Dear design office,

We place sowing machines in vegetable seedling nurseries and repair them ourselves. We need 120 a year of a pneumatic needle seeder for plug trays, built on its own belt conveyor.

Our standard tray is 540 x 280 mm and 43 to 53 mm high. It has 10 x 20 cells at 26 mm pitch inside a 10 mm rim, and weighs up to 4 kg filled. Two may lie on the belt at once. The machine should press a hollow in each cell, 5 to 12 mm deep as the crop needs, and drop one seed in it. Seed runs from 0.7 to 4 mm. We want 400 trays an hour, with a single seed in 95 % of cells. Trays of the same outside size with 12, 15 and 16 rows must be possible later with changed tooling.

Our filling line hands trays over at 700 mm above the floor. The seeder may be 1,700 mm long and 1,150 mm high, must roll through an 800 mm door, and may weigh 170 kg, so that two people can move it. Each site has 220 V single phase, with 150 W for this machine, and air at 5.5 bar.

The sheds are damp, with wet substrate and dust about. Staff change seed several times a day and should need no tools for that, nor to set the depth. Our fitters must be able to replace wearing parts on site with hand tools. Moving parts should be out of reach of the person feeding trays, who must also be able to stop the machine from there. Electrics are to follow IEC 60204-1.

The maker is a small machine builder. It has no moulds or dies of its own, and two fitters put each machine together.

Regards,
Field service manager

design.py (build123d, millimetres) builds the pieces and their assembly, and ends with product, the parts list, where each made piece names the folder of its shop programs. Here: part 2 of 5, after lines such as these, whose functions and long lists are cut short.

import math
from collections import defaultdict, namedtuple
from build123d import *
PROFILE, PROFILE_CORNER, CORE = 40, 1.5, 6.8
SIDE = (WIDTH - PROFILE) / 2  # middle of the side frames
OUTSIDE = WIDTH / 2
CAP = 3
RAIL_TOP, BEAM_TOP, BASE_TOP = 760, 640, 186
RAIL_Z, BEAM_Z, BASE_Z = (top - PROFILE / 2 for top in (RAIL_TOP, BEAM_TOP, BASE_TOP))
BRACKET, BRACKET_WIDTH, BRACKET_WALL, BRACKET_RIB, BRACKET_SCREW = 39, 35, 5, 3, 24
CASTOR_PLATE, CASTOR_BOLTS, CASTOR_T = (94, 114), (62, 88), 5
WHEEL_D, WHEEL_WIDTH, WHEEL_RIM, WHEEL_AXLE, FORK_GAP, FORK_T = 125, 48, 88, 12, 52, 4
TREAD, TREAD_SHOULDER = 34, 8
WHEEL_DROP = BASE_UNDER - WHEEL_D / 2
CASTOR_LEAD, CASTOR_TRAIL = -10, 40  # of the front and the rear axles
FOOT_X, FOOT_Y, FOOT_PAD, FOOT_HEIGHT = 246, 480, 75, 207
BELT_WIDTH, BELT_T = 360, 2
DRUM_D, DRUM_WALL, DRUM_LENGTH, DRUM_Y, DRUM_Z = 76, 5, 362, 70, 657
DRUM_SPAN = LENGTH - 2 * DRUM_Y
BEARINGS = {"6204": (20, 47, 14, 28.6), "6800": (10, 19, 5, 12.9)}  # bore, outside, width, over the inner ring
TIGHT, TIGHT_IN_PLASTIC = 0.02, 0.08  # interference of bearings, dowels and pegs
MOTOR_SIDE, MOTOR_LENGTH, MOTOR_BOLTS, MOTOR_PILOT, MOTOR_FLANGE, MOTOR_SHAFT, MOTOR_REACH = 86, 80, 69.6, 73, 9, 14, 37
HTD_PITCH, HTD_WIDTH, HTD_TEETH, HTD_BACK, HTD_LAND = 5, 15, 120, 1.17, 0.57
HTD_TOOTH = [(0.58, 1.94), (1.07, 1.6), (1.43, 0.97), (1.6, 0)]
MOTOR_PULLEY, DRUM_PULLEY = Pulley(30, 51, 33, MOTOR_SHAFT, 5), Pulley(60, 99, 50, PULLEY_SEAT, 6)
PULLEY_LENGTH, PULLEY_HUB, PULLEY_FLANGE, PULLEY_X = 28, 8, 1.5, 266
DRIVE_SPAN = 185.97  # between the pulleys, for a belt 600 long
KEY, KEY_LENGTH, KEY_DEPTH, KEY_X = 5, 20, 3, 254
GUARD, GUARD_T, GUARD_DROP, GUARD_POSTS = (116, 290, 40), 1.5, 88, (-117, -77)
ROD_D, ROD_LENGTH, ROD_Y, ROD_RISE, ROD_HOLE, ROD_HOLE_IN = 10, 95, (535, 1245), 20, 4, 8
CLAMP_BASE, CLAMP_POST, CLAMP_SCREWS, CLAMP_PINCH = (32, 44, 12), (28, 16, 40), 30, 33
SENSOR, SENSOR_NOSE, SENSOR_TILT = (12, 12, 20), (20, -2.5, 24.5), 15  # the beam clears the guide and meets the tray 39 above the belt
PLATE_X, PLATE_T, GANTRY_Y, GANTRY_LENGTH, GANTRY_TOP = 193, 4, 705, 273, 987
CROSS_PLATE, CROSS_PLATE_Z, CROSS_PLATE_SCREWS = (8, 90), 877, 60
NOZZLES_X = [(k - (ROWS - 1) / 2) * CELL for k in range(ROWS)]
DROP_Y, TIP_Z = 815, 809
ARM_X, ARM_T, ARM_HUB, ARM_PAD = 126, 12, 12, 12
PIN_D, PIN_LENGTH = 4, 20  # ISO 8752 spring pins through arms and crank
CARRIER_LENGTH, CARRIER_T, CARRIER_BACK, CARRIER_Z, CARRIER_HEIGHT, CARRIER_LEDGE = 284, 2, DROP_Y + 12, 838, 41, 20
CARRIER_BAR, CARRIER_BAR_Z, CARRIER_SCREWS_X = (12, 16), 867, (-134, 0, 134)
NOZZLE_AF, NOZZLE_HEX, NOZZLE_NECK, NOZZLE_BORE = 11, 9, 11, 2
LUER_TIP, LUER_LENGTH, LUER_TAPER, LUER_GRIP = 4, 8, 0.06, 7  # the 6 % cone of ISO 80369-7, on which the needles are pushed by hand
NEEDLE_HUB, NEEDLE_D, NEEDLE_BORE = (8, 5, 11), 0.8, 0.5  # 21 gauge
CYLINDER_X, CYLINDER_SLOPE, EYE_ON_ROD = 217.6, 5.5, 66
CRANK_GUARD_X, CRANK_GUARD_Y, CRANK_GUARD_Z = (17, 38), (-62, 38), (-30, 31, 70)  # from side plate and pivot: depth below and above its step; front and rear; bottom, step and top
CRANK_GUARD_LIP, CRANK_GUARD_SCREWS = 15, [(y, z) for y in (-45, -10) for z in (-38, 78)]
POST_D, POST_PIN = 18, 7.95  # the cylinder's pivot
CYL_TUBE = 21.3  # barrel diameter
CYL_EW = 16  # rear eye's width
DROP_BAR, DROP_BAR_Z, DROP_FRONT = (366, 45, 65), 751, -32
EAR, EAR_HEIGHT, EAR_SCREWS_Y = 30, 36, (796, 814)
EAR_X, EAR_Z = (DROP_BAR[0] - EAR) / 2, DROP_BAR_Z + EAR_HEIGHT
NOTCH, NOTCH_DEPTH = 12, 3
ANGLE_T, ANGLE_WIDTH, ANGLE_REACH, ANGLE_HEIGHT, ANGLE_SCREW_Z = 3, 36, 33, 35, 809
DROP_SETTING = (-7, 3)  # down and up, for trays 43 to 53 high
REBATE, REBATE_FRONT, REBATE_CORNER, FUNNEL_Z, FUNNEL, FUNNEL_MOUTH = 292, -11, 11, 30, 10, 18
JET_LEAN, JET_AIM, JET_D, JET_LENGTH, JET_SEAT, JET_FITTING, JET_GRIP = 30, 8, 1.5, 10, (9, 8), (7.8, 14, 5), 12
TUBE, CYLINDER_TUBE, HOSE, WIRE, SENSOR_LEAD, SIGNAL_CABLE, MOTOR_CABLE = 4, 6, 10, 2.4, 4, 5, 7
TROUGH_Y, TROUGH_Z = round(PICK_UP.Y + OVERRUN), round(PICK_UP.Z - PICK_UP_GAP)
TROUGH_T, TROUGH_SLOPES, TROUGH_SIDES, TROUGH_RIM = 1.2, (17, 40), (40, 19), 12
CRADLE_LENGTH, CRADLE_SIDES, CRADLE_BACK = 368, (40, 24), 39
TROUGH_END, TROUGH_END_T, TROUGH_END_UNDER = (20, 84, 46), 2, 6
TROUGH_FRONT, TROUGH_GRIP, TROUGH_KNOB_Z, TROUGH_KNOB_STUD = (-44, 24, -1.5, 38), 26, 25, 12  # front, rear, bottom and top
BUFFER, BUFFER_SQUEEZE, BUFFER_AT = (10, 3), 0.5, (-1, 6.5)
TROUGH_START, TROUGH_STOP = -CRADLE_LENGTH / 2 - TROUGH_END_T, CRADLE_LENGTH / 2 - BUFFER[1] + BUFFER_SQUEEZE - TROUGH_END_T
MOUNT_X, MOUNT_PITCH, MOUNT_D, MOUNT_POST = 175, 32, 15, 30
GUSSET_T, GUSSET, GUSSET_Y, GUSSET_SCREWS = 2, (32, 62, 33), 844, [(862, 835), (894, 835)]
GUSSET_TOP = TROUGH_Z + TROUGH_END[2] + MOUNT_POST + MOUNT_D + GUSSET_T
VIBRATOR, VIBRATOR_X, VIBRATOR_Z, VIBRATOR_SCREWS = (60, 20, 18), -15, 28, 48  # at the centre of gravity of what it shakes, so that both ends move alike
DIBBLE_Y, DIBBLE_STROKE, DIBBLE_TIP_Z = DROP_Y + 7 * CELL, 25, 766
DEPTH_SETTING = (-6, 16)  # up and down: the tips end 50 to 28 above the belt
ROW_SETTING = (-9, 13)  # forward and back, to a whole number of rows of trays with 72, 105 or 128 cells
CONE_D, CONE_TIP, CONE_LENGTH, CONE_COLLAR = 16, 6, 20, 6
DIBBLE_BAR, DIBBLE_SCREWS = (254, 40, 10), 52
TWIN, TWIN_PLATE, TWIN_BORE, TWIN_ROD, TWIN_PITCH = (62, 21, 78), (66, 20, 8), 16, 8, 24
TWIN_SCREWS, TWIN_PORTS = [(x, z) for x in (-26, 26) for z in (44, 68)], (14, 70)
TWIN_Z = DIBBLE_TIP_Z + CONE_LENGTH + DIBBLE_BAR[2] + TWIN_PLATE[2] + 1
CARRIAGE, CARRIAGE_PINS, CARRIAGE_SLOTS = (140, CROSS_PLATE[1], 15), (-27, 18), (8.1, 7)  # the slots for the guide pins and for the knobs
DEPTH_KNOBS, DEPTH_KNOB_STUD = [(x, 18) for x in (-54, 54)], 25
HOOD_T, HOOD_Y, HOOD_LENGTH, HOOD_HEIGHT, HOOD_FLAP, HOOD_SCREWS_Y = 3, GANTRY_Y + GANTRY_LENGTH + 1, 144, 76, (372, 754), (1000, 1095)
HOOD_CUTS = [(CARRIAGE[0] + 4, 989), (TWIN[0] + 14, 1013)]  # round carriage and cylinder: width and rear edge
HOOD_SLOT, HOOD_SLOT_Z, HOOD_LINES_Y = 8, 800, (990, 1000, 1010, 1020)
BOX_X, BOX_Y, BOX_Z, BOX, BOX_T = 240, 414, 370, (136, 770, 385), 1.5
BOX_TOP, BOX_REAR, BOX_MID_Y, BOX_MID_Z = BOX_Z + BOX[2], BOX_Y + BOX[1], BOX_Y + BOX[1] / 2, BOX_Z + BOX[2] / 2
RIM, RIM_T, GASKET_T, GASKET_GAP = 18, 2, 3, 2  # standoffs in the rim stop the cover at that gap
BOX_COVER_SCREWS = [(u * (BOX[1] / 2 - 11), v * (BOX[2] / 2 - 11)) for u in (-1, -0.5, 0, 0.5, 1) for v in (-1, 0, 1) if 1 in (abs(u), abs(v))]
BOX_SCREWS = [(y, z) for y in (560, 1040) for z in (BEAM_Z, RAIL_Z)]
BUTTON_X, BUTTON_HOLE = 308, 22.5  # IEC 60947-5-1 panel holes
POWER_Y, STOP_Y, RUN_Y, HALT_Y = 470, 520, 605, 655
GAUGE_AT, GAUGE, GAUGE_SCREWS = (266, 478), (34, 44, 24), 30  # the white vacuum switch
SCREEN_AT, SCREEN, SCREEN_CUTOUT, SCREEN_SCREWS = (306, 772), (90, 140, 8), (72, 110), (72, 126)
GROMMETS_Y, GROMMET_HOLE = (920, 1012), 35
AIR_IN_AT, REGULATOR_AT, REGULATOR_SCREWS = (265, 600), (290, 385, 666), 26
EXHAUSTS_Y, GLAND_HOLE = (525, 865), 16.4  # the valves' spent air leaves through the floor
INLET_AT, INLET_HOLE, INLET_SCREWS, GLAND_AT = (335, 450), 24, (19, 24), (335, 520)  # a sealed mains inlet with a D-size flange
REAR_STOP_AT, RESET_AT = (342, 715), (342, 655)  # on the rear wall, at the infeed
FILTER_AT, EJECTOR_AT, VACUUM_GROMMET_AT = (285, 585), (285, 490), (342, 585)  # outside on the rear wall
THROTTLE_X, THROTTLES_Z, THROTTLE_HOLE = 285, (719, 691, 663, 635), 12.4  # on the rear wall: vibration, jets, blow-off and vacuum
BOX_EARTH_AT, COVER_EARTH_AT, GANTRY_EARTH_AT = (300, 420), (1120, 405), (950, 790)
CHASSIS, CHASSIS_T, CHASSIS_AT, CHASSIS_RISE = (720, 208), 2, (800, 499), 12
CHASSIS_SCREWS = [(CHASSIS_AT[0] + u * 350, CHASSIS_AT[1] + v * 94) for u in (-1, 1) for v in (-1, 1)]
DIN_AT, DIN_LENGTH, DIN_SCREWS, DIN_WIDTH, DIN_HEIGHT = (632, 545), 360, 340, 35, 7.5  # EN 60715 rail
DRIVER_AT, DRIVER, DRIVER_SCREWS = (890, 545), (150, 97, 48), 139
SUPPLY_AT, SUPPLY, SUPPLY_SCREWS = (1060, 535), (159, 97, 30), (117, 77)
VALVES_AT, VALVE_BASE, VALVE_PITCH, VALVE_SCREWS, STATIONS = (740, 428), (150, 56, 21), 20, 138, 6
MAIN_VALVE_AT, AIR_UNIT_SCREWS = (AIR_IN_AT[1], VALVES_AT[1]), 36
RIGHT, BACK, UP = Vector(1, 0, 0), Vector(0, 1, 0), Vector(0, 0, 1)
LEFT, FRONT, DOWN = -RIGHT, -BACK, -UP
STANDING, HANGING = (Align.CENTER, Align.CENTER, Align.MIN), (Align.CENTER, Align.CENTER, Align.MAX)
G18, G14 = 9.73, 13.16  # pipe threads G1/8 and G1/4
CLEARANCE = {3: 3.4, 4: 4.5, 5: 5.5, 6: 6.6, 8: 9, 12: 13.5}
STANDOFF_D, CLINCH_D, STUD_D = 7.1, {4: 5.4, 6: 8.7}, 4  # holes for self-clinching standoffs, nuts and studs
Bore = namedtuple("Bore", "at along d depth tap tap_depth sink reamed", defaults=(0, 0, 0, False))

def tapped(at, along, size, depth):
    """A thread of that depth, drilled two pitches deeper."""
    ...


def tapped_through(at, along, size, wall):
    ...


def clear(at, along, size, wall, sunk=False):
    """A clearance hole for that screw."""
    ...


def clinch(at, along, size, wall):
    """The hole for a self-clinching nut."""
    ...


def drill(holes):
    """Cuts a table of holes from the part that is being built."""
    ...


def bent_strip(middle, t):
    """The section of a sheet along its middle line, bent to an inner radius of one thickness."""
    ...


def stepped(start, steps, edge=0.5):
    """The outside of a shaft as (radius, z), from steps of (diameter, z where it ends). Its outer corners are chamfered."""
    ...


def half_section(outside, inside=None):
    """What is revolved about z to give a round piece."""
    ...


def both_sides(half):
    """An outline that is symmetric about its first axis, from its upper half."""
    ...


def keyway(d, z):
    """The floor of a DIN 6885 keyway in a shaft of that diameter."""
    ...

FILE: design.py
def make_crank_guard():
    """Its lips lie on the right side plate at x = 0; y = 0 and z = 0 are on the swing shaft's axis. A tube of the cylinder runs past under its step."""
    t, relief = GUARD_T, 2 * GUARD_T
    shallow, deep = (depth + t / 2 for depth in CRANK_GUARD_X)
    front, rear = CRANK_GUARD_Y
    bottom, step, top = CRANK_GUARD_Z
    with BuildPart() as guard:
        section = bent_strip([(t / 2, bottom - CRANK_GUARD_LIP), (t / 2, bottom), (shallow, bottom), (shallow, step), (deep, step), (deep, top), (t / 2, top), (t / 2, top + CRANK_GUARD_LIP)], t)
        extrude(Plane.XZ.offset(-front - relief) * section, amount=rear - front - 2 * relief, dir=BACK)
        for x, y, low, high in ((shallow, front, bottom, step), (shallow, rear, bottom, step), (deep, rear, step, top)):
            wall = bent_strip([(x, 0), (x, y), (0.5, y)], t)
            extrude(Plane.XY.offset(low + relief) * wall, amount=high - low - 2 * relief, dir=UP)
        with Locations([Plane((t, y, z), z_dir=RIGHT) for y, z in CRANK_GUARD_SCREWS]):
            Hole(CLEARANCE[4] / 2, 2 * t)
    return guard.part


POST_SHOULDER = CYLINDER_X - CYL_EW / 2 - 0.1 - PLATE_X - PLATE_T
POST_END = POST_SHOULDER + CYL_EW + 0.2
PIVOT_POST_OUTSIDE = stepped(0, [(POST_D, POST_SHOULDER), (POST_PIN, POST_END)], 0.3)
PIVOT_POST_THREADS = [tapped((0, 0, 0), UP, 5, 9.5), tapped((0, 0, POST_END), DOWN, 5, 9)]


def make_pivot_post():
    with BuildPart() as post:
        revolve(half_section(PIVOT_POST_OUTSIDE), Axis.Z)
        drill(PIVOT_POST_THREADS)
    return post.part


CARRIER_BAR_HOLES = [
    *(tapped_through((x, -CARRIER_BAR[0] / 2, 0), BACK, 4, CARRIER_BAR[0]) for x in CARRIER_SCREWS_X),
    *(tapped_through((side * ARM_X, 0, CARRIER_BAR[1] / 2), DOWN, 4, CARRIER_BAR[1]) for side in (-1, 1))]


def make_carrier_bar():
    with BuildPart() as bar:
        Box(CARRIER_LENGTH, *CARRIER_BAR)
        drill(CARRIER_BAR_HOLES)
    return bar.part


def make_nozzle_carrier():
    """An angle, with its back on y = 0 and its ledge on z = 0."""
    with BuildPart() as carrier:
        section = bent_strip([(-CARRIER_LEDGE, CARRIER_T / 2), (-CARRIER_T / 2, CARRIER_T / 2), (-CARRIER_T / 2, CARRIER_HEIGHT)], CARRIER_T)
        extrude(Plane.YZ * section, amount=CARRIER_LENGTH / 2, both=True)
        fillet(carrier.edges().filter_by(Axis.Y).group_by(Axis.Z)[-1], 3)
        with Locations([(x, DROP_Y - CARRIER_BACK, CARRIER_T) for x in NOZZLES_X]):
            Hole(CLEARANCE[5] / 2)
        with Locations([Plane((x, -CARRIER_T, CARRIER_BAR_Z - CARRIER_Z), z_dir=FRONT) for x in CARRIER_SCREWS_X]):
            Hole(CLEARANCE[4] / 2)
    return carrier.part


NOZZLE_CORNER, NOZZLE_LENGTH = NOZZLE_AF / math.sqrt(3), NOZZLE_NECK + LUER_LENGTH
NOZZLE_OUTSIDE = [(NOZZLE_AF / 2 - 0.2, 0), (NOZZLE_CORNER + 0.1, 0.7), (NOZZLE_CORNER + 0.1, NOZZLE_HEX - 1.7), ((LUER_TIP + LUER_TAPER * LUER_LENGTH) / 2, NOZZLE_NECK), (LUER_TIP / 2, NOZZLE_LENGTH)]
NOZZLE_HOLES = [tapped((0, 0, 0), UP, 5, 7.5), Bore((0, 0, NOZZLE_LENGTH), DOWN, NOZZLE_BORE, NOZZLE_NECK)]


def make_nozzle():
    with BuildPart() as nozzle:
        with BuildSketch():
            RegularPolygon(NOZZLE_AF / 2, 6, major_radius=False)
        extrude(amount=NOZZLE_LENGTH)
        revolve(half_section(NOZZLE_OUTSIDE), Axis.Z, mode=Mode.INTERSECT)
        drill(NOZZLE_HOLES)
    return nozzle.part


# ================================================================ Drop bar: its origin is under the middle of the row of needles
DROP_REAR, NOTCH_Z = DROP_FRONT + DROP_BAR[1], DROP_BAR[2] - NOTCH_DEPTH
JET_WAY = DOWN.rotate(Axis.X, JET_LEAN)
JET_MOUTHS = [Vector(x, 0, FUNNEL_Z - JET_AIM) + JET_WAY * (NOTCH_Z - FUNNEL_Z + JET_AIM) / JET_WAY.Z for x in NOZZLES_X]
JET_SEATS = [mouth + JET_WAY * JET_SEAT[1] for mouth in JET_MOUTHS]
JET_THREADS = [tapped(seat, JET_WAY, 5, JET_FITTING[2] + 1.5) for seat in JET_SEATS]
FUNNEL_HOLES = [Bore((x, 0, FUNNEL_Z), DOWN, FUNNEL, FUNNEL_Z + 1, sink=FUNNEL_MOUTH) for x in NOZZLES_X]
DROP_BAR_HOLES = [
    *JET_THREADS, *(Bore(hole.at + JET_WAY * hole.depth, JET_WAY, JET_D, JET_LENGTH) for hole in JET_THREADS),
    *(tapped((side * EAR_X, y - DROP_Y, EAR_HEIGHT), DOWN, 5, 15) for side in (-1, 1) for y in EAR_SCREWS_Y)]


def rebate_outline():  # open to the rear, where the needles swing in
    with BuildSketch() as outline:
        with Locations((0, REBATE_FRONT)):
            RectangleRounded(REBATE, DROP_REAR - REBATE_FRONT + REBATE_CORNER, REBATE_CORNER, align=(Align.CENTER, Align.MIN))
    return outline.sketch


def make_drop_bar():
    """One block with an ear at each end. Ten funnels lie behind its front wall; from a notch in that wall an air jet is aimed down each throat, and draws the seed in."""
    from_front = (Align.CENTER, Align.MIN, Align.MIN)
    with BuildPart() as bar:
        with Locations((0, DROP_FRONT, 0)):
            Box(*DROP_BAR, align=from_front)
        with Locations([(side * EAR_X, DROP_FRONT, EAR_HEIGHT) for side in (-1, 1)]):
            Box(EAR, *DROP_BAR[1:], align=from_front, mode=Mode.SUBTRACT)
        extrude(Plane.XY.offset(FUNNEL_Z) * rebate_outline(), amount=DROP_BAR[2], mode=Mode.SUBTRACT)
        with Locations([(x, DROP_FRONT, NOTCH_Z) for x in NOZZLES_X]):
            Box(NOTCH, DROP_BAR[1], NOTCH_DEPTH, align=from_front, mode=Mode.SUBTRACT)
        with Locations([Plane(seat, z_dir=-JET_WAY) for seat in JET_SEATS]):
            Cylinder(JET_SEAT[0] / 2, 2 * JET_SEAT[1], align=STANDING, mode=Mode.SUBTRACT)
        drill(FUNNEL_HOLES + DROP_BAR_HOLES)
    return bar.part


def make_height_bracket():
    """Its back lies on x = 0, its foot on z = 0. The slots set the drop bar to the tray's height."""
    pitch = EAR_SCREWS_Y[1] - EAR_SCREWS_Y[0]
    with BuildPart() as bracket:
        section = bent_strip([(-ANGLE_REACH, ANGLE_T / 2), (-ANGLE_T / 2, ANGLE_T / 2), (-ANGLE_T / 2, ANGLE_HEIGHT)], ANGLE_T)
        extrude(Plane.XZ * section, amount=ANGLE_WIDTH / 2, both=True)
        fillet(bracket.edges().filter_by(Axis.X).group_by(Axis.Z)[-1] + bracket.edges().filter_by(Axis.Z).group_by(Axis.X)[0], 5)
        with BuildSketch(Plane.YZ):
            with Locations([(end * pitch / 2, ANGLE_SCREW_Z - EAR_Z - sum(DROP_SETTING) / 2) for end in (-1, 1)]):
                SlotCenterToCenter(DROP_SETTING[1] - DROP_SETTING[0], CLEARANCE[4], rotation=90)
        extrude(amount=-ANGLE_T, mode=Mode.SUBTRACT)
        with Locations([(EAR_X - PLATE_X, end * pitch / 2, ANGLE_T) for end in (-1, 1)]):
            Hole(CLEARANCE[5] / 2)
    return bracket.part


# ================================================================ Trough and cradle: y = 0 and z = 0 are the bottom of the V
def vee(depth, sides):
    """Front end, bottom and rear end of a V that lies so deep under the trough's inner faces."""
    front, rear = LEFT.rotate(Axis.Z, -TROUGH_SLOPES[0]), RIGHT.rotate(Axis.Z, TROUGH_SLOPES[1])
    bottom = (front + rear).normalized() * -depth / math.cos(math.radians(sum(TROUGH_SLOPES) / 2))
    return [(point.X, point.Y) for point in (bottom + front * sides[0], bottom, bottom + rear * sides[1])]


def trough_outline(play):
    """The trough's section, filled to its rim, with that much play all round."""
    front, bottom, rear = vee(TROUGH_T + play, [side + 3 * play for side in TROUGH_SIDES])
    with BuildSketch() as outline:
        Polygon(front, bottom, rear, (rear[0], TROUGH_RIM + play), (front[0], TROUGH_RIM + play), align=None)
        fillet(outline.vertices().sort_by(Axis.Y)[0], 2 * TROUGH_T)
    return outline.sketch


def make_seed_trough():
    with BuildPart() as trough:
        extrude(Plane.YZ.offset(TROUGH_START) * bent_strip(vee(TROUGH_T / 2, TROUGH_SIDES), TROUGH_T), amount=TROUGH_STOP - TROUGH_START, dir=RIGHT)
    return trough.part


def make_trough_wall():  # closes the far end
    with BuildPart() as wall:
        extrude(trough_outline(-0.2), amount=TROUGH_END_T)
    return wall.part


def make_trough_front():  # closes the near end, and has a tab to pull by
    front, rear, bottom, top = TROUGH_FRONT
    t = TROUGH_END_T
    with BuildPart() as plate:
        extrude(Plane.XY.offset(bottom) * bent_strip([(-t / 2, rear), (-t / 2, front + t / 2), (-TROUGH_GRIP, front + t / 2)], t), amount=top - bottom, dir=UP)
        fillet(plate.edges().filter_by(Axis.Y).group_by(Axis.X)[0], 8)
        with Locations(Plane((0, 0, TROUGH_KNOB_Z), z_dir=RIGHT)):
            Hole(CLEARANCE[6] / 2)
    return plate.part


CRADLE_VEE = vee(1.5 * TROUGH_T, CRADLE_SIDES)
CRADLE_REAR = CRADLE_VEE[-1][0] + TROUGH_T / 2
TROUGH_END_HOLES = [clinch((MOUNT_X - CRADLE_LENGTH / 2, end * MOUNT_PITCH / 2, TROUGH_END[2]), DOWN, 4, TROUGH_END_T) for end in (-1, 1)]
TROUGH_MOUTH_HOLES = [*TROUGH_END_HOLES, clinch((0, 0, TROUGH_KNOB_Z), RIGHT, 6, TROUGH_END_T)]


def make_trough_cradle():
    with BuildPart() as cradle:
        extrude(Plane.YZ * bent_strip([*CRADLE_VEE, (CRADLE_VEE[-1][0], CRADLE_BACK)], TROUGH_T), amount=CRADLE_LENGTH / 2, both=True)
        with Locations([Plane((VIBRATOR_X + end * VIBRATOR_SCREWS / 2, CRADLE_REAR, VIBRATOR_Z), z_dir=BACK) for end in (-1, 1)]):
            Hole(CLEARANCE[4] / 2, 2 * TROUGH_T)
    return cradle.part


def cradle_end(holes, mouth):
    """It stands outside x = 0, and its ear is folded in over the cradle."""
    reach, length, height = TROUGH_END
    t = TROUGH_END_T
    with BuildPart() as end:
        section = bent_strip([(t / 2, -TROUGH_END_UNDER), (t / 2, height - t / 2), (t - reach, height - t / 2)], t)
        extrude(Plane.XZ * section, amount=length / 2, both=True)
        fillet(end.edges().filter_by(Axis.Z).group_by(Axis.X)[0], 8)
        if mouth:
            extrude(Plane((0, 0, 0), FRONT, LEFT) * trough_outline(0.4), amount=t, dir=RIGHT, mode=Mode.SUBTRACT)
        drill(holes)
    return end.part


def make_trough_end():
    return cradle_end(TROUGH_END_HOLES, False)


def make_trough_mouth():  # the left end, through which the trough slides
    return cradle_end(TROUGH_MOUTH_HOLES, True)


def hanger_holes(hand):
    return [clinch((0, y - GUSSET_Y, z - GUSSET_TOP), LEFT * hand, 4, GUSSET_T) for y, z in GUSSET_SCREWS]


def trough_hanger(hand):
    """A shelf with a back and a gusset folded down from it. Its origin is the upper front corner of the back."""
    reach, length, drop = GUSSET
    t, relief = GUSSET_T, 2 * GUSSET_T + 1
    with BuildPart() as hanger:
        back = bent_strip([(-reach, -t / 2), (-t / 2, -t / 2), (-t / 2, -drop)], t)
        extrude(Plane.XZ.offset(-relief) * back, amount=length - relief, dir=BACK)
        gusset = bent_strip([(length, -t / 2), (t / 2, -t / 2), (t / 2, -drop)], t)
        extrude(Plane.YZ.offset(-reach) * gusset, amount=reach - relief, dir=RIGHT)
        with BuildSketch(Plane.XZ):
            Polygon((-reach, -drop), (-12, -drop), (-reach, -11), align=None)
        extrude(amount=-t, mode=Mode.SUBTRACT)
        with Locations([(MOUNT_X - PLATE_X, TROUGH_Y + end * MOUNT_PITCH / 2 - GUSSET_Y, 0) for end in (-1, 1)]):
            Hole(CLEARANCE[4] / 2)
        if hand < 0:
            mirror(about=Plane.YZ, mode=Mode.REPLACE)
        drill(hanger_holes(hand))
    return hanger.part


def make_left_trough_hanger():
    return trough_hanger(-1)


def make_right_trough_hanger():
    return trough_hanger(1)


# ================================================================ Dibbler
def setting_slot(x, start, end, width):
    with BuildSketch() as slot:
        with Locations((x, (start + end) / 2)):
            SlotCenterToCenter(end - start, width, rotation=90)
    return slot.sketch


def carriage_slots():
    """The one for the two guide pins, whose ends are the stops; then those for the knobs."""
    up, down = DEPTH_SETTING
    return [setting_slot(0, CARRIAGE_PINS[0] + up, CARRIAGE_PINS[1] + down, CARRIAGE_SLOTS[0]), *(setting_slot(x, z + up, z + down, CARRIAGE_SLOTS[1]) for x, z in DEPTH_KNOBS)]


def dibbler_bar_slots():
    return [setting_slot(side * DIBBLE_SCREWS / 2, -ROW_SETTING[1], -ROW_SETTING[0], CLEARANCE[4]) for side in (-1, 1)]


CARRIAGE_HOLES = [tapped((x, TWIN_Z + z - CROSS_PLATE_Z, CARRIAGE[2]), DOWN, 4, 11) for x, z in TWIN_SCREWS]
DIBBLE_BAR_HOLES = [clear((x, 0, DIBBLE_BAR[2]), DOWN, 5, DIBBLE_BAR[2], sunk=True) for x in NOZZLES_X]
CONE_OUTSIDE = [(CONE_D / 2 - 0.5, 0), (CONE_D / 2, 0.5), (CONE_D / 2, CONE_COLLAR), (CONE_TIP / 2, CONE_LENGTH - 1), (CONE_TIP / 2 - 1, CONE_LENGTH)]
CONE_THREAD = [tapped((0, 0, 0), UP, 5, 10)]


def make_dibbler_carriage():  # slides on the cross plate to set the sowing depth; its y is up
    with BuildPart() as carriage:
        Box(*CARRIAGE, align=STANDING)
        for slot in carriage_slots():
            extrude(slot, amount=CARRIAGE[2], mode=Mode.SUBTRACT)
        drill(CARRIAGE_HOLES)
    return carriage.part


def make_dibbler_hood():  # stands on the rails, from y = 0 back; its flap ends just over the tray, 120 from the cones
    t, wall, roof = HOOD_T, PLATE_X + HOOD_T / 2, HOOD_HEIGHT - HOOD_T / 2
    with BuildPart() as hood:
        hat = bent_strip([(-OUTSIDE, t / 2), (-wall, t / 2), (-wall, roof), (wall, roof), (wall, t / 2), (OUTSIDE, t / 2)], t)
        extrude(Plane.XZ * hat, amount=HOOD_LENGTH - 2 * t - 1, dir=BACK)
        flap = bent_strip([(0, roof), (HOOD_LENGTH - t / 2, roof), (HOOD_LENGTH - t / 2, HOOD_FLAP[1] - RAIL_TOP)], t)
        extrude(Plane.YZ * flap, amount=HOOD_FLAP[0] / 2, both=True)
        with BuildSketch(Plane.XY.offset(HOOD_HEIGHT)):
            for width, rear in HOOD_CUTS:
                RectangleRounded(width, 2 * (rear - HOOD_Y), 3)
        extrude(amount=-t, mode=Mode.SUBTRACT)
        with BuildSketch(Plane.YZ.offset(PLATE_X)):  # for tubes and leads; open to the front, so that the hood comes off without them
            with Locations((0, HOOD_SLOT_Z - RAIL_TOP)):
                SlotCenterToCenter(2 * (HOOD_LINES_Y[-1] - HOOD_Y), HOOD_SLOT)
        extrude(amount=t, mode=Mode.SUBTRACT)
        with Locations([(side * SIDE, y - HOOD_Y, t) for side in (-1, 1) for y in HOOD_SCREWS_Y]):
            Hole(CLEARANCE[6] / 2)
    return hood.part


def make_dibbler_bar():
    with BuildPart() as bar:
        Box(*DIBBLE_BAR, align=STANDING)
        for slot in dibbler_bar_slots():
            extrude(slot, amount=DIBBLE_BAR[2], mode=Mode.SUBTRACT)
        drill(DIBBLE_BAR_HOLES)
    return bar.part


def make_dibbler_cone():
    with BuildPart() as cone:
        revolve(half_section(CONE_OUTSIDE), Axis.Z)
        drill(CONE_THREAD)
    return cone.part


# ================================================================ Control box: shell and back have their origin at the box's inner front lower corner
SCREEN_SCREWS_AT = [(SCREEN_AT[0] + u * SCREEN_SCREWS[0] / 2, SCREEN_AT[1] + v * SCREEN_SCREWS[1] / 2) for u in (-1, 1) for v in (-1, 1)]
GAUGE_SCREWS_AT = [(GAUGE_AT[0], GAUGE_AT[1] + end * GAUGE_SCREWS / 2) for end in (-1, 1)]
REGULATOR_SCREWS_AT = [(REGULATOR_AT[0] + side * REGULATOR_SCREWS / 2, REGULATOR_AT[2]) for side in (-1, 1)]
INLET_SCREWS_AT = [(INLET_AT[0] + side * INLET_SCREWS[0] / 2, INLET_AT[1] + side * INLET_SCREWS[1] / 2) for side in (-1, 1)]
AIR_UNIT_SCREWS_AT = [(x + side * AIR_UNIT_SCREWS / 2, z) for x, z in (FILTER_AT, EJECTOR_AT) for side in (-1, 1)]
SHELL_HOLES = [Bore((BOX_EARTH_AT[0] - BOX_X, BOX[1], BOX_EARTH_AT[1] - BOX_Z), FRONT, STUD_D, BOX_T + 1), *(clinch((x - BOX_X, BOX[1], z - BOX_Z), FRONT, 4, BOX_T) for x, z in AIR_UNIT_SCREWS_AT)]


def make_box_shell():
    """Front, top and rear in one strip."""
    depth, length, height = BOX
    t = BOX_T
    top = lambda places: [(x - BOX_X, y - BOX_Y) for x, y in places]
    wall = lambda places: [(x - BOX_X, z - BOX_Z) for x, z in places]
    with BuildPart() as shell:
        section = bent_strip([(t / 2, 0), (t / 2, height - t / 2), (length - t / 2, height - t / 2), (length - t / 2, 0)], t)
        extrude(Plane.YZ * section, amount=depth, dir=RIGHT)
        with BuildSketch(Plane.XY.offset(height)):
            for d, places in ((BUTTON_HOLE, [(BUTTON_X, y) for y in (POWER_Y, STOP_Y, RUN_Y, HALT_Y)]), (GROMMET_HOLE, [(BUTTON_X, y) for y in GROMMETS_Y]),
                              (16, [GAUGE_AT]), (CLEARANCE[3], GAUGE_SCREWS_AT), (CLEARANCE[4], SCREEN_SCREWS_AT)):
                with Locations(top(places)):
                    Circle(d / 2)
            with Locations(top([SCREEN_AT])):
                RectangleRounded(SCREEN_CUTOUT[0] + 1, SCREEN_CUTOUT[1] + 1, 1)
        extrude(amount=-t, mode=Mode.SUBTRACT)
        with BuildSketch(Plane.XZ):
            with Locations(wall(REGULATOR_SCREWS_AT)):
                Circle(CLEARANCE[5] / 2)
        extrude(amount=-t, mode=Mode.SUBTRACT)
        with BuildSketch(Plane.XZ.offset(-length)):  # the rear wall
            for d, places in ((INLET_HOLE, [INLET_AT]), (CLEARANCE[3], INLET_SCREWS_AT), (GLAND_HOLE, [GLAND_AT]), (THROTTLE_HOLE, [(THROTTLE_X, z) for z in THROTTLES_Z]),
                              (BUTTON_HOLE, [REAR_STOP_AT, RESET_AT]), (GROMMET_HOLE, [VACUUM_GROMMET_AT])):
                with Locations(wall(places)):
                    Circle(d / 2)
        extrude(amount=t, mode=Mode.SUBTRACT)
        drill(SHELL_HOLES)
    return shell.part


BOX_BACK_HOLES = [Bore((0, y - BOX_Y, z - BOX_Z), RIGHT, STANDOFF_D, BOX_T + 1) for y, z in CHASSIS_SCREWS]


def make_box_back():
    """Back and floor in one, welded into the shell."""
    depth, length, height = BOX
    t = BOX_T
    with BuildPart() as back:
        section = bent_strip([(depth, t / 2), (t / 2, t / 2), (t / 2, height - t)], t)
        extrude(Plane.XZ.offset(-t) * section, amount=length - 2 * t, dir=BACK)
        fillet(back.edges().filter_by(Axis.X).group_by(Axis.Z)[-1], t)
        with Locations([Plane((t, y - BOX_Y, z - BOX_Z), z_dir=RIGHT) for y, z in BOX_SCREWS]):
            Hole(CLEARANCE[8] / 2, 2 * t)
        with Locations((AIR_IN_AT[0] - BOX_X, AIR_IN_AT[1] - BOX_Y, t)):
            Hole(GROMMET_HOLE / 2)
        with Locations([(AIR_IN_AT[0] - BOX_X, y - BOX_Y, t) for y in EXHAUSTS_Y]):
            Hole(GLAND_HOLE / 2)
        drill(BOX_BACK_HOLES)
    return back.part


RIM_HOLES = [Bore((u, v, RIM_T), DOWN, STANDOFF_D, RIM_T + 1) for u, v in BOX_COVER_SCREWS]
BOX_COVER_HOLES = [Bore((COVER_EARTH_AT[0] - BOX_MID_Y, COVER_EARTH_AT[1] - BOX_MID_Z, BOX_T), DOWN, STUD_D, BOX_T + 1)]


def make_box_rim():
    with BuildPart() as rim:
        with BuildSketch():
            RectangleRounded(BOX[1] - 2 * BOX_T, BOX[2] - 2 * BOX_T, BOX_T)
            RectangleRounded(BOX[1] - 2 * (BOX_T + RIM), BOX[2] - 2 * (BOX_T + RIM), 6, mode=Mode.SUBTRACT)
            with Locations([(y - BOX_MID_Y, z - BOX_MID_Z - 4) for y, z in BOX_SCREWS if z == RAIL_Z]):
                SlotCenterToCenter(8, 12, rotation=90, mode=Mode.SUBTRACT)  # lets a key reach the upper screws
        extrude(amount=RIM_T)
        drill(RIM_HOLES)
    return rim.part


def cover_outline(hole):
    with BuildSketch() as outline:
        RectangleRounded(BOX[1], BOX[2], 2 * BOX_T)
        with Locations(BOX_COVER_SCREWS):
            Circle(hole / 2, mode=Mode.SUBTRACT)
    return outline.sketch


def make_box_gasket():
    with BuildPart() as gasket:
        extrude(cover_outline(STANDOFF_D + 0.4), amount=GASKET_T)
        with BuildSketch():
            RectangleRounded(BOX[1] - 2 * (BOX_T + RIM), BOX[2] - 2 * (BOX_T + RIM), 6)
        extrude(amount=GASKET_T, mode=Mode.SUBTRACT)
    return gasket.part


def make_box_cover():
    with BuildPart() as cover:
        extrude(cover_outline(CLEARANCE[4]), amount=BOX_T)
        drill(BOX_COVER_HOLES)
    return cover.part


def pair(at, pitch):
    return [(at[0] + end * pitch / 2, at[1]) for end in (-1, 1)]


def on_chassis(places):
    return [(y - CHASSIS_AT[0], z - CHASSIS_AT[1]) for y, z in places]


SUPPLY_SCREWS_AT = [(SUPPLY_AT[0] + u * SUPPLY_SCREWS[0] / 2, SUPPLY_AT[1] + v * SUPPLY_SCREWS[1] / 2) for u in (-1, 1) for v in (-1, 1)]
CHASSIS_NUTS = [*pair(DIN_AT, DIN_SCREWS), *pair(DRIVER_AT, DRIVER_SCREWS), *pair(VALVES_AT, VALVE_SCREWS), *pair(MAIN_VALVE_AT, AIR_UNIT_SCREWS)]
CHASSIS_HOLES = [clinch((u, v, CHASSIS_T), DOWN, 4, CHASSIS_T) for u, v in on_chassis(CHASSIS_NUTS)]


def make_mounting_plate():
    with BuildPart() as plate:
        with BuildSketch():
            RectangleRounded(*CHASSIS, 5)
            for size, places in ((5, CHASSIS_SCREWS), (3, SUPPLY_SCREWS_AT)):
                with Locations(on_chassis(places)):
                    Circle(CLEARANCE[size] / 2, mode=Mode.SUBTRACT)
        extrude(amount=CHASSIS_T)
        drill(CHASSIS_HOLES)
    return plate.part


# ================================================================ Bought pieces
SOCKET_HEAD, SOCKET_KEY = {3: 5.5, 4: 7, 5: 8.5, 6: 10, 8: 13}, {3: 2.5, 4: 3, 5: 4, 6: 5, 8: 6}
BUTTON_HEAD, SMALL_KEY = {3: 5.7, 4: 7.6, 5: 9.5, 6: 10.5}, {3: 2, 4: 2.5, 5: 3, 6: 4}
WASHER_T, SMALL_WASHER_T, LARGE_WASHER_T, SUNK_HEAD, FOOT_NUT = 1.6, 0.8, 2, 2.24, 10.8
NUT_LENGTH, NUT_END, NUT_OUTLINE = 22, 8, both_sides([(1.2, 3.9), (0, 3.9), (0, 6.75), (-4, 6.75), (-6.4, 4.35)])


def hexagon(across, z, height, mode=Mode.ADD):
    """Adds or cuts a hexagon about z in the part that is being built."""
    extrude(Face(Wire.make_polygon([Vector(across / math.sqrt(3), 0, z).rotate(Axis.Z, 60 * k) for k in range(6)])), amount=height, dir=UP, mode=mode)


def shank(d, length):
    return [(d / 2 - 0.12 * d, -length), (d / 2, 0.12 * d - length)]


def make_socket_screw(d, length):
    r = SOCKET_HEAD[d] / 2
    with BuildPart() as screw:
        revolve(half_section([*shank(d, length), (d / 2, 0), (r, 0), (r, 0.9 * d), (r - 0.1 * d, d)]), Axis.Z)
        hexagon(SOCKET_KEY[d], 0.45 * d, d, Mode.SUBTRACT)
    return screw.part


def make_frame_screw(d, length):
    """A socket screw with its captive washer, whose underside is z = 0."""
    r, t = SOCKET_HEAD[d] / 2, WASHER_T
    with BuildPart() as screw:
        revolve(half_section([*shank(d, length - t), (d / 2, 0), (d, 0), (d, t), (r, t), (r, t + 0.9 * d), (r - 0.1 * d, t + d)]), Axis.Z)
        hexagon(SOCKET_KEY[d], t + 0.45 * d, d, Mode.SUBTRACT)
    return screw.part


def make_flange_screw(d, length):
    with BuildPart() as screw:
        revolve(half_section([*shank(d, length), (d / 2, 0), (1.18 * d, 0), (1.18 * d, 0.18 * d), (0.8 * d, 0.35 * d)]), Axis.Z)
        hexagon(SOCKET_HEAD[d], 0, 1.1 * d)
    return screw.part


def make_button_screw(d, length):
    r, k = BUTTON_HEAD[d] / 2, 0.55 * d
    with BuildPart() as screw:
        revolve(half_section([*shank(d, length), (d / 2, 0), (r, 0), (r, 0.15 * k), (0.8 * r, 0.65 * k), (0.45 * r, k)]), Axis.Z)
        hexagon(SMALL_KEY[d], 0.25 * k, k, Mode.SUBTRACT)
    return screw.part


def make_sunk_screw(d, length):
    r = SUNK_HEAD * d / 2
    with BuildPart() as screw:
        revolve(half_section([*shank(d, length), (d / 2, d / 2 - r), (r, 0)]), Axis.Z)
        hexagon(SMALL_KEY[d], -0.45 * d, d, Mode.SUBTRACT)
    return screw.part


def make_tapping_screw(d, length):
    with BuildPart() as screw:
        revolve(half_section([(0.4, -length), (d / 2, 0.8 * d - length), (d / 2, 0), (4, 0), (4, 1.8), (2.6, 3.3)]), Axis.Z)
        with Locations((0, 0, 3.3)):
            for turn in (0, 90):
                Box(4, 0.9, 3.6, rotation=(0, 0, turn), mode=Mode.SUBTRACT)
    return screw.part


def make_slot_nut(d):
    with BuildPart() as nut:
        with BuildSketch(Plane((-NUT_END, 0, 0), x_dir=UP, z_dir=RIGHT)):
            Polygon(*NUT_OUTLINE, align=None)
        extrude(amount=NUT_LENGTH, dir=RIGHT)
        Hole(d / 2)
    return nut.part


def make_nut(d, across, height):
    with BuildPart() as nut:
        hexagon(across, 0, height)
        revolve(half_section([(across / 2, 0), (0.6 * across, 0.06 * across), (0.6 * across, height - 0.06 * across), (across / 2, height)], [(d / 2, 0), (d / 2, height)]), Axis.Z, mode=Mode.INTERSECT)
    return nut.part


def make_ring(bore, outside, height):
    with BuildPart() as ring:
        Cylinder(outside / 2, height, align=STANDING)
        Hole(bore / 2)
    return ring.part


def make_inner_ring(number):
    bore, _, width, over = BEARINGS[number]
    return make_ring(bore, over, width)


def make_outer_ring(number):
    _, outside, width, over = BEARINGS[number]
    with BuildPart() as ring:
        Cylinder(outside / 2, width, align=STANDING)
        Hole(over / 2 + 0.05)
        with Locations((0, 0, 0), (0, 0, width)):
            Cylinder(outside / 2 - 0.2 * (outside - over), 0.6, mode=Mode.SUBTRACT)  # the seals lie back from the faces
    return ring.part


def make_dowel():
    with BuildPart() as dowel:
        revolve(half_section(stepped(0, [(8, 16)], 0.8)), Axis.Z)
    return dowel.part


def make_spring_pin(length):
    wall, taper, slot = 0.8, 0.75, 0.48
    with BuildPart() as pin:
        Cylinder(PIN_D / 2, length, align=HANGING)
        chamfer(pin.edges().filter_by(GeomType.CIRCLE), taper, wall / 2)
        Hole(PIN_D / 2 - wall)
        with Locations((0, -PIN_D / 2, 0)):
            Box(slot, PIN_D, length, align=HANGING, mode=Mode.SUBTRACT)
    return pin.part


def make_key():
    with BuildPart() as key:
        with BuildSketch():
            SlotOverall(KEY_LENGTH, KEY)
        extrude(amount=KEY)
    return key.part


def make_standoff(d, across, length, stud):
    """Hexagon from z = 0 up, with its stud below."""
    with BuildPart() as standoff:
        hexagon(across, 0, length)
        Cylinder(d / 2, stud, align=HANGING)
        with Locations((0, 0, length)):
            Hole(d / 2, 10)
    return standoff.part

def make_clinch_nut(d, outside, height):
    with BuildPart() as nut:
        revolve(half_section([(CLINCH_D[d] / 2, -0.9), (CLINCH_D[d] / 2, 0), (outside / 2, 0), (outside / 2, height)]), Axis.Z)
        Hole(d / 2)
    return nut.part


KNOB_D, KNOB_HEIGHT, KNOB_HUB, KNOB_INSERT = 32, 21, (12, 10), (7, 13)  # DIN 6336


def make_star_knob():
    with BuildPart() as knob:
        with BuildSketch(Plane.XY.offset(KNOB_HUB[1])) as star:
            Circle(KNOB_D / 2)
            with PolarLocations(0.56 * KNOB_D, 7):
                Circle(0.15 * KNOB_D, mode=Mode.SUBTRACT)
            fillet(star.vertices(), 2)
        extrude(amount=KNOB_HEIGHT - KNOB_HUB[1])
        fillet(knob.edges().group_by(Axis.Z)[-1], 1.5)
        Cylinder(KNOB_HUB[0] / 2, KNOB_HUB[1], align=STANDING)
        Cylinder(KNOB_INSERT[0] / 2, KNOB_INSERT[1], align=STANDING, mode=Mode.SUBTRACT)
    return knob.part


def make_knob_stud(length):
    with BuildPart() as insert:
        revolve(half_section([*shank(6, length), (3, 0), (KNOB_INSERT[0] / 2, 0), (KNOB_INSERT[0] / 2, KNOB_INSERT[1])]), Axis.Z)
    return insert.part


def make_earth_stud():
    with BuildPart() as stud:
        revolve(half_section([(STUD_D / 2, 0), (STUD_D / 2, 11.5), (STUD_D / 2 - 0.45, 12)]), Axis.Z)
    return stud.part


def make_corner_bracket():
    """Its legs run along +x and +z."""
    with BuildPart() as bracket:
        with BuildSketch(Plane.XZ):
            Polygon((0, 0), (BRACKET, 0), (BRACKET, 8), (8, BRACKET), (0, BRACKET), align=None)
        extrude(amount=BRACKET_WIDTH / 2, both=True)
        with Locations((BRACKET_WALL, 0, BRACKET_WALL)):
            Box(BRACKET, BRACKET_WIDTH - 2 * BRACKET_RIB, BRACKET, align=(Align.MIN, Align.CENTER, Align.MIN), mode=Mode.SUBTRACT)
        for plane in (Plane.XY, Plane((0, 0, 0), x_dir=UP, z_dir=RIGHT)):
            with BuildSketch(plane):
                with Locations((BRACKET_SCREW - 3.5, 0)):
                    SlotCenterToCenter(7, 8.6)
            extrude(amount=BRACKET_WALL, mode=Mode.SUBTRACT)
    return bracket.part


def make_end_cap():
    with BuildPart() as cap:
        with BuildSketch():
            RectangleRounded(PROFILE, PROFILE, PROFILE_CORNER)
        extrude(amount=CAP)
        chamfer(cap.edges().group_by(Axis.Z)[-1], 1.2)
        Cylinder((CORE + TIGHT_IN_PLASTIC) / 2, 10, align=HANGING)
    return cap.part


def castor_plate():
    with BuildSketch() as plate:
        RectangleRounded(*CASTOR_PLATE, 9)
        for u in (-1, 1):
            for v in (-1, 1):
                with Locations((u * (CASTOR_BOLTS[0] / 2 + 2), v * (CASTOR_BOLTS[1] / 2 - 2))):
                    SlotCenterToCenter(9, 10, rotation=-45 * u * v, mode=Mode.SUBTRACT)
    return plate.sketch


def fork(top, reach, trail, nut=1):
    """Two legs, and the axle bolt with its nut on that side."""
    outside = FORK_GAP / 2 + FORK_T
    with BuildPart() as legs:
        with BuildSketch(Plane.YZ):
            Polygon((-reach, top), (trail - 11, -WHEEL_DROP - 11), (trail + 11, -WHEEL_DROP - 11), (reach, top), align=None)
        extrude(amount=outside, both=True)
        fillet(legs.edges().filter_by(Axis.X).group_by(Axis.Z)[0], 8)
        with Locations((0, 0, top - FORK_T)):
            Box(FORK_GAP, 2 * WHEEL_D, 2 * WHEEL_D, align=HANGING, mode=Mode.SUBTRACT)
        with Locations((0, trail, -WHEEL_DROP)):
            Cylinder(WHEEL_AXLE / 2, 2 * outside, rotation=(0, 90, 0))
        for side, height in ((nut, 11), (-nut, 6)):
            with BuildSketch(Plane((side * outside, trail, -WHEEL_DROP), x_dir=UP, z_dir=RIGHT * side)):
                RegularPolygon(9, 6, major_radius=False)
            extrude(amount=height)
        with Locations((nut * (outside + 7), trail, -WHEEL_DROP)):
            Cylinder(WHEEL_AXLE / 2, 14, rotation=(0, 90, 0))
    return legs.part


def make_fixed_fork(side):
    with BuildPart() as castor:
        extrude(castor_plate(), amount=-CASTOR_T)
        add(fork(-CASTOR_T, 34, CASTOR_LEAD, -side))
    return castor.part


def make_swivel_plate():
    with BuildPart() as plate:
        extrude(castor_plate(), amount=-CASTOR_T)
        with Locations((0, 0, -CASTOR_T)):
            Cylinder(32, 5, align=HANGING)  # upper ball race
            Cylinder(8, 14, align=HANGING)  # king pin
        with Locations((0, 0, -CASTOR_T - 13.2)):
            Cylinder(13, 3, align=HANGING)
    return plate.part


def make_swivel_fork():
    with BuildPart() as castor:
        add(fork(-CASTOR_T - 9, 32, CASTOR_TRAIL))
        with Locations((0, 0, -CASTOR_T - 5.1)):
            Cylinder(33, 4, align=HANGING)  # lower ball race
        Cylinder(8.1, 80, mode=Mode.SUBTRACT)
        extrude(Plane.YZ * bent_strip([(28, -17), (72, -17), (112, -38)], 3), amount=18, both=True)  # brake pedal
    return castor.part


def make_tyre():
    with BuildPart() as tyre:
        Cylinder(WHEEL_D / 2, TREAD)
        fillet(tyre.edges().filter_by(GeomType.CIRCLE), 5)
        Cylinder(WHEEL_D / 2 - TREAD_SHOULDER, WHEEL_WIDTH)
        fillet(tyre.edges().group_by(Axis.Z)[0] + tyre.edges().group_by(Axis.Z)[-1], 4)
        Hole(WHEEL_RIM / 2)
    return tyre.part


def make_wheel_centre():
    half = [(14, FORK_GAP / 2 - 0.2), (16, 12), (WHEEL_RIM / 2 - 7, 12), (WHEEL_RIM / 2 - 5, WHEEL_WIDTH / 2), (WHEEL_RIM / 2, WHEEL_WIDTH / 2)]
    with BuildPart() as centre:
        revolve(half_section([(r, -z) for r, z in half] + half[::-1]), Axis.Z)
        Hole(WHEEL_AXLE / 2 + 0.1)
    return centre.part


def make_levelling_foot():
    with BuildPart() as foot:
        revolve(half_section([(FOOT_PAD / 2, 0), (FOOT_PAD / 2, 9), (FOOT_PAD / 2 - 5, 13), (12, 22), (6, 22), (6, FOOT_HEIGHT - 1), (5, FOOT_HEIGHT)]), Axis.Z)
        hexagon(18, 22, 10)
    return foot.part


def make_conveyor_belt():
    with BuildPart() as belt:
        with BuildSketch(Plane.YZ):
            SlotCenterToCenter(DRUM_SPAN, DRUM_D + 2 * BELT_T)
            SlotCenterToCenter(DRUM_SPAN, DRUM_D, mode=Mode.SUBTRACT)
        extrude(amount=BELT_WIDTH / 2, both=True)
    return belt.part


def make_motor():
    with BuildPart() as motor:
        Box(MOTOR_SIDE, MOTOR_SIDE, MOTOR_LENGTH, align=HANGING)
        chamfer(motor.edges().filter_by(Axis.Z), 4)
        Cylinder(MOTOR_PILOT / 2, 2, align=STANDING)
        Hole(MOTOR_SHAFT / 2 + 0.1, 8)
        with GridLocations(MOTOR_BOLTS, MOTOR_BOLTS, 2, 2):
            Hole(3.25)
        with Locations((0, 0, -MOTOR_FLANGE)), GridLocations(MOTOR_SIDE, MOTOR_SIDE, 2, 2):
            Box(29, 29, MOTOR_LENGTH, align=HANGING, mode=Mode.SUBTRACT)  # room for the screws
    return motor.part


def make_motor_shaft():
    with BuildPart() as shaft:
        revolve(half_section(stepped(-7.8, [(MOTOR_SHAFT, MOTOR_REACH)])), Axis.Z)
        extrude(keyway(MOTOR_SHAFT, KEY_X - OUTSIDE), amount=KEY, mode=Mode.SUBTRACT)
    return shaft.part


def pitch_radius(pulley):
    return pulley.teeth * HTD_PITCH / (2 * math.pi)


def make_pulley(size):
    tips = pitch_radius(size) - HTD_LAND
    with BuildPart() as pulley:
        with BuildSketch(Plane.XY.offset(PULLEY_HUB)):
            Circle(tips)
            with PolarLocations(tips, size.teeth):
                Polygon((0.3, 1.7), (-1.3, 1.5), (-2.2, 0.7), (-2.2, -0.7), (-1.3, -1.5), (0.3, -1.7), align=None, mode=Mode.SUBTRACT)
        extrude(amount=PULLEY_LENGTH - PULLEY_HUB)
        with Locations((0, 0, PULLEY_HUB), (0, 0, PULLEY_LENGTH - PULLEY_FLANGE)):
            Cylinder(size.flange / 2, PULLEY_FLANGE, align=STANDING)
        Cylinder(size.hub / 2, PULLEY_HUB, align=STANDING)
        Hole(size.bore / 2)
        Box(size.bore / 2 + 2.3, KEY, PULLEY_LENGTH, align=(Align.MIN, Align.CENTER, Align.MIN), mode=Mode.SUBTRACT)
        with Locations(Plane((0, 0, PULLEY_HUB / 2), z_dir=BACK)):
            Cylinder(size.screw / 2, size.hub, align=STANDING, mode=Mode.SUBTRACT)
    return pulley.part


def make_set_screw(d, length):
    with BuildPart() as screw:
        revolve(half_section([*shank(d, length), (d / 2, 0)]), Axis.Z)
        hexagon(d / 2, -d / 2, d, Mode.SUBTRACT)
    return screw.part


BELT_R1, BELT_R2 = pitch_radius(MOTOR_PULLEY), pitch_radius(DRUM_PULLEY)
BELT_LEAN = math.asin((BELT_R1 - BELT_R2) / DRIVE_SPAN)
BELT_RUN, BELT_WRAP = DRIVE_SPAN * math.cos(BELT_LEAN), BELT_R2 * (math.pi - 2 * BELT_LEAN)


def on_toothed_belt(s, h):
    """The point that lies s along the toothed belt and h outside its pitch line. The motor is at the origin, the drum along +x."""
    sin, cos = math.sin(BELT_LEAN), math.cos(BELT_LEAN)
    if s < BELT_RUN:
        return (BELT_R1 + h) * sin + s * cos, (BELT_R1 + h) * cos - s * sin
    if (s := s - BELT_RUN) < BELT_WRAP:
        turn = math.pi / 2 - BELT_LEAN - s / BELT_R2
        return DRIVE_SPAN + (BELT_R2 + h) * math.cos(turn), (BELT_R2 + h) * math.sin(turn)
    if (s := s - BELT_WRAP) < BELT_RUN:
        return DRIVE_SPAN + (BELT_R2 + h) * sin - s * cos, -(BELT_R2 + h) * cos - s * sin
    turn = BELT_LEAN - math.pi / 2 - (s - BELT_RUN) / BELT_R1
    return (BELT_R1 + h) * math.cos(turn), (BELT_R1 + h) * math.sin(turn)


def make_toothed_belt():
    tooth = [(u, -HTD_LAND - depth) for u, depth in HTD_TOOTH]
    tooth = [(-u, h) for u, h in reversed(tooth)] + tooth
    small, large = on_toothed_belt(0, HTD_BACK), on_toothed_belt(BELT_RUN, HTD_BACK)
    with BuildPart() as belt:
        with BuildSketch():
            with BuildLine():
                Line(small, large)
                ThreePointArc(large, (DRIVE_SPAN + BELT_R2 + HTD_BACK, 0), (large[0], -large[1]))
                Line((large[0], -large[1]), (small[0], -small[1]))
                ThreePointArc((small[0], -small[1]), (-BELT_R1 - HTD_BACK, 0), small)
            make_face()
            Polygon(*[on_toothed_belt((k + 0.5) * HTD_PITCH + u, h) for k in range(HTD_TEETH) for u, h in tooth][::-1], align=None, mode=Mode.SUBTRACT)
        extrude(amount=HTD_WIDTH / 2, both=True)
    return belt.part


def make_rod_clamp():
    """Slit above the rod, which runs along x."""
    width, thick, height = CLAMP_POST
    with BuildPart() as clamp:
        with BuildSketch():
            RectangleRounded(*CLAMP_BASE[:2], 11)
        extrude(amount=CLAMP_BASE[2])
        with BuildSketch(Plane.XZ):
            Rectangle(width, height - width / 2, align=(Align.CENTER, Align.MIN))
            with Locations((0, height - width / 2)):
                Circle(width / 2)
        extrude(amount=thick / 2, both=True)
        with Locations((0, 0, ROD_RISE)):
            Cylinder(ROD_D / 2 + 0.04, 2 * width, rotation=(0, 90, 0), mode=Mode.SUBTRACT)
            Box(2 * width, 1.5, height, align=STANDING, mode=Mode.SUBTRACT)
        with Locations(Plane((0, -thick / 2, CLAMP_PINCH), z_dir=FRONT)):
            CounterBoreHole(2.5, 4.6, 3.5)
            Hole(CLEARANCE[5] / 2, thick / 2)
        with Locations([(0, end * CLAMP_SCREWS / 2, CLAMP_BASE[2]) for end in (-1, 1)]):
            CounterBoreHole(CLEARANCE[5] / 2, 4.75, 5)
    return clamp.part


def make_tray_sensor():
    """Its foot lies on z = 0. It looks along +z, and is tilted toward +y about the screw in the foot's lug."""
    with BuildPart() as sensor:
        with Locations((8, -4, 0)):
            Box(36, 20, 3, align=STANDING)
        Hole(CLEARANCE[5] / 2)
        with Locations((12.5, -6, 0)):
            Box(3, 12, 16, align=STANDING)
        with Locations(Plane((9, -6, 11), z_dir=LEFT)):
            Cylinder(2.75, 2, align=HANGING)
            Hole(1.25, 1.5)
        with Locations(Location(SENSOR_NOSE, (-SENSOR_TILT, 0, 0))):
            Box(*SENSOR, align=HANGING)
            Hole(4, 1)
    return sensor.part


Elbow = namedtuple("Elbow", "tube thread stud across body rise reach")
SMALL_ELBOW, HOSE_ELBOW, FLOW_CONTROL = Elbow(TUBE, 5, 4, 8, 10.5, 12, 18.5), Elbow(10, G14, 7, 16, 18, 16.5, 27), Elbow(6, G18, 4.5, 12, 13, 14, 22)


def make_elbow(size, needle=0):
    """Seats on z = 0 and takes its tube from +x. A flow control has a needle screw on top."""
    with BuildPart() as elbow:
        Cylinder(size.thread / 2, size.stud, align=HANGING)
        hexagon(size.across, 0, 4)
        with Locations((0, 0, 4)):
            Cylinder(size.body / 2 - 0.5, size.rise + size.body / 2 - 3, align=STANDING)
        fillet(elbow.edges().group_by(Axis.Z)[-1], size.body / 4)
        if needle:
            with Locations((0, 0, size.rise)):
                Cylinder(3.5, size.body / 2 + needle, align=STANDING)
        with Locations(Plane((0, 0, size.rise), z_dir=RIGHT)):
            Cylinder(size.body / 2 - 1.5, size.reach, align=STANDING)
        with Locations(Plane((size.reach - 2.5, 0, size.rise), z_dir=RIGHT)):
            Cylinder(size.body / 2, size.reach / 2 - 2, align=HANGING)
        with Locations(Plane((size.reach, 0, size.rise), z_dir=RIGHT)):
            Hole(size.tube / 2, size.reach + 1)
        with Locations((0, 0, size.rise)):
            Cylinder(size.tube / 4 + 0.2, size.rise + size.stud, align=HANGING, mode=Mode.SUBTRACT)
    return elbow.part


NIPPLE_HEIGHT, HOSE_FITTING_HEIGHT = 25, 10


def make_nozzle_fitting():
    with BuildPart() as fitting:
        revolve(half_section([(2.5, -8), (2.5, 0), (3.8, 0), (3.8, NIPPLE_HEIGHT - 3), (3, NIPPLE_HEIGHT - 3), (3, NIPPLE_HEIGHT - 1), (4.2, NIPPLE_HEIGHT - 1), (4.2, NIPPLE_HEIGHT)],
                             [(1.25, -8), (1.25, 10), (TUBE / 2, 10), (TUBE / 2, NIPPLE_HEIGHT)]), Axis.Z)
        with BuildSketch():
            RegularPolygon(4.5, 6, major_radius=False)
            Circle(3, mode=Mode.SUBTRACT)
        extrude(amount=4)
    return fitting.part


def make_jet_fitting():  # round, and driven by a key inside
    d, height, stud = JET_FITTING
    with BuildPart() as fitting:
        revolve(half_section([(2.5, -stud), (2.5, 0), (d / 2, 0), (d / 2, height - 2.5), (3, height - 2.5), (3, height - 1), (d / 2, height - 1), (d / 2, height)],
                             [(1, -stud), (1, height - JET_GRIP), (TUBE / 2, height - JET_GRIP), (TUBE / 2, height)]), Axis.Z)
        hexagon(2.5, -1, 3, Mode.SUBTRACT)
    return fitting.part


NEEDLE_HUB_Z = CARRIER_Z - NOZZLE_LENGTH + LUER_GRIP
NEEDLE_LENGTH = NEEDLE_HUB_Z - LUER_LENGTH - TIP_Z


def make_needle_hub():
    """Its mouth is at z = 0. It lies on the nozzle's cone without play; the taper locks itself under a push of about 25 N, and a twist frees it."""
    top, tip, length = NEEDLE_HUB
    mouth = LUER_TIP + LUER_TAPER * LUER_GRIP
    with BuildPart() as hub:
        revolve(half_section([(top / 2, 0), (top / 2, 1.5), (tip / 2, length)],
                             [(mouth / 2, 0), ((mouth - LUER_TAPER * LUER_LENGTH) / 2, LUER_LENGTH), (NEEDLE_D / 2, LUER_LENGTH), (NEEDLE_D / 2, length)]), Axis.Z)
    return hub.part


def make_hose_fitting():
    with BuildPart() as fitting:
        revolve(half_section([(G14 / 2, -7), (G14 / 2, 0), (8.5, 0), (8.5, 6), (6.2, 6), (6.2, 8), (7.5, 8), (7.5, HOSE_FITTING_HEIGHT)], [(3.5, -7), (3.5, -4), (5, -4), (5, HOSE_FITTING_HEIGHT)]), Axis.Z)
    return fitting.part


TIE_LOOP = [(-15, 15), (15, 15), (15, -15), (4, -29), (-25, -22), (-30, -13)]  # round the manifold and both hoses


def make_cable_tie():
    with BuildPart() as tie:
        with BuildSketch(Plane.YZ):
            Polygon(*TIE_LOOP[::-1], align=None)
            offset(amount=1)
            Polygon(*TIE_LOOP[::-1], align=None, mode=Mode.SUBTRACT)
        extrude(amount=2.4, both=True)
        with Locations((0, -11, 15.5)):
            Box(7, 7, 5, align=STANDING)
    return tie.part


def make_barrel_switch():  # a reed switch on its clip
    with BuildPart() as switch:
        Cylinder(CYL_TUBE / 2 + 1.2, 10)
        Box(CYL_TUBE - 1.4, CYL_TUBE, 10, align=(Align.CENTER, Align.MIN, Align.CENTER), mode=Mode.SUBTRACT)
        with Locations((0, -CYL_TUBE / 2, 0)):
            Box(7, 6, 16, align=(Align.CENTER, Align.MAX, Align.CENTER))
        Hole(CYL_TUBE / 2)
    return switch.part


def make_rubber_mount():
    with BuildPart() as mount:
        Cylinder(MOUNT_D / 2, MOUNT_D, align=STANDING)
        Cylinder(2, 8, align=HANGING)
        with Locations((0, 0, MOUNT_D)):
            Hole(2, 6.5)
    return mount.part


def make_buffer():
    with BuildPart() as buffer:
        Cone(0.42 * BUFFER[0], BUFFER[0] / 2, BUFFER[1], align=HANGING)
    return buffer.part


def make_vibrator():
    with BuildPart() as vibrator:
        with BuildSketch():
            RectangleRounded(*VIBRATOR[:2], 4)
        extrude(amount=VIBRATOR[2])
        with GridLocations(VIBRATOR_SCREWS, 0, 2, 1):
            Cylinder(2, 10, align=STANDING, mode=Mode.SUBTRACT)
        with Locations(Plane((VIBRATOR[0] / 2, 0, VIBRATOR[2] / 2), z_dir=RIGHT)):
            Cylinder(5, 12, align=STANDING)  # push-in port
    return vibrator.part


TWIN_PISTON = (6 + DIBBLE_STROKE, 14)  # where the pistons begin when drawn in, and their length


def make_twin_body():  # the rods leave at z = 0, the ports face +y
    with BuildPart() as body:
        Box(*TWIN, align=STANDING)
        chamfer(body.edges().filter_by(Axis.Z), 1.5)
        with GridLocations(TWIN_PITCH, 0, 2, 1):
            Cylinder(TWIN_ROD / 2 + 0.05, 6, align=STANDING, mode=Mode.SUBTRACT)
            with Locations((0, 0, 5.95)):
                Cylinder(TWIN_BORE / 2, DIBBLE_STROKE + TWIN_PISTON[1] + 0.1, align=STANDING, mode=Mode.SUBTRACT)
        with Locations([Plane((x, TWIN[1] / 2, z), z_dir=BACK) for x, z in TWIN_SCREWS]):
            Hole(CLEARANCE[4] / 2)
        with Locations([Plane((0, TWIN[1] / 2, z), z_dir=BACK) for z in TWIN_PORTS]):
            Hole(2.5, 6)
        with Locations((TWIN[0] / 2, 0, TWIN_PISTON[0])):
            Box(4, 6, 22, align=(Align.MIN, Align.CENTER, Align.MIN))  # reed switch
    return body.part


def make_twin_slide():
    with BuildPart() as slide:
        with Locations((0, 0, -1)):
            Box(*TWIN_PLATE, align=HANGING)
            with GridLocations(DIBBLE_SCREWS, 0, 2, 1):
                Hole(2)
        with Locations((0, 0, -1)), GridLocations(TWIN_PITCH, 0, 2, 1):
            Cylinder(TWIN_ROD / 2, TWIN_PISTON[0] + 2, align=STANDING)
        with Locations((0, 0, TWIN_PISTON[0])), GridLocations(TWIN_PITCH, 0, 2, 1):
            Cylinder(TWIN_BORE / 2 - 0.05, TWIN_PISTON[1], align=STANDING)
    return slide.part


BEZEL, BEZEL_D, COLLAR, LEGEND_T, STEM, BUTTON_TRAVEL = 12, 29.5, 6, 2, 20, 3


def make_bezel():
    with BuildPart() as bezel:
        revolve(half_section([(11, -14), (11, COLLAR), (BEZEL_D / 2, COLLAR), (BEZEL_D / 2, BEZEL - 1.5), (BEZEL_D / 2 - 1.5, BEZEL)]), Axis.Z)
        with Locations((0, 0, BEZEL)):
            Hole(STEM / 2 + 0.05, 10)
    return bezel.part


def make_collar():
    return make_ring(22, BEZEL_D - 1, COLLAR)


def make_button_cap():
    with BuildPart() as cap:
        revolve(half_section([(STEM / 2, -6), (STEM / 2, BUTTON_TRAVEL - 1), (STEM / 2 - 1, BUTTON_TRAVEL)]), Axis.Z)
    return cap.part


def make_selector_handle():
    with BuildPart() as handle:
        Cylinder(STEM / 2, 6, align=HANGING)
        Cylinder(11.5, 2, align=STANDING)
        Box(7, 22, 14, align=STANDING)
        fillet(handle.edges().group_by(Axis.Z)[-1], 1.5)
    return handle.part


def make_mushroom(d):
    with BuildPart() as head:
        revolve(half_section([(STEM / 2, -6), (STEM / 2, BUTTON_TRAVEL), (BEZEL_D / 2 - 1, BUTTON_TRAVEL), (d / 2, 4), (d / 2, 10), (d / 2 - 3, 12.5), (d / 4, 14)]), Axis.Z)
    return head.part
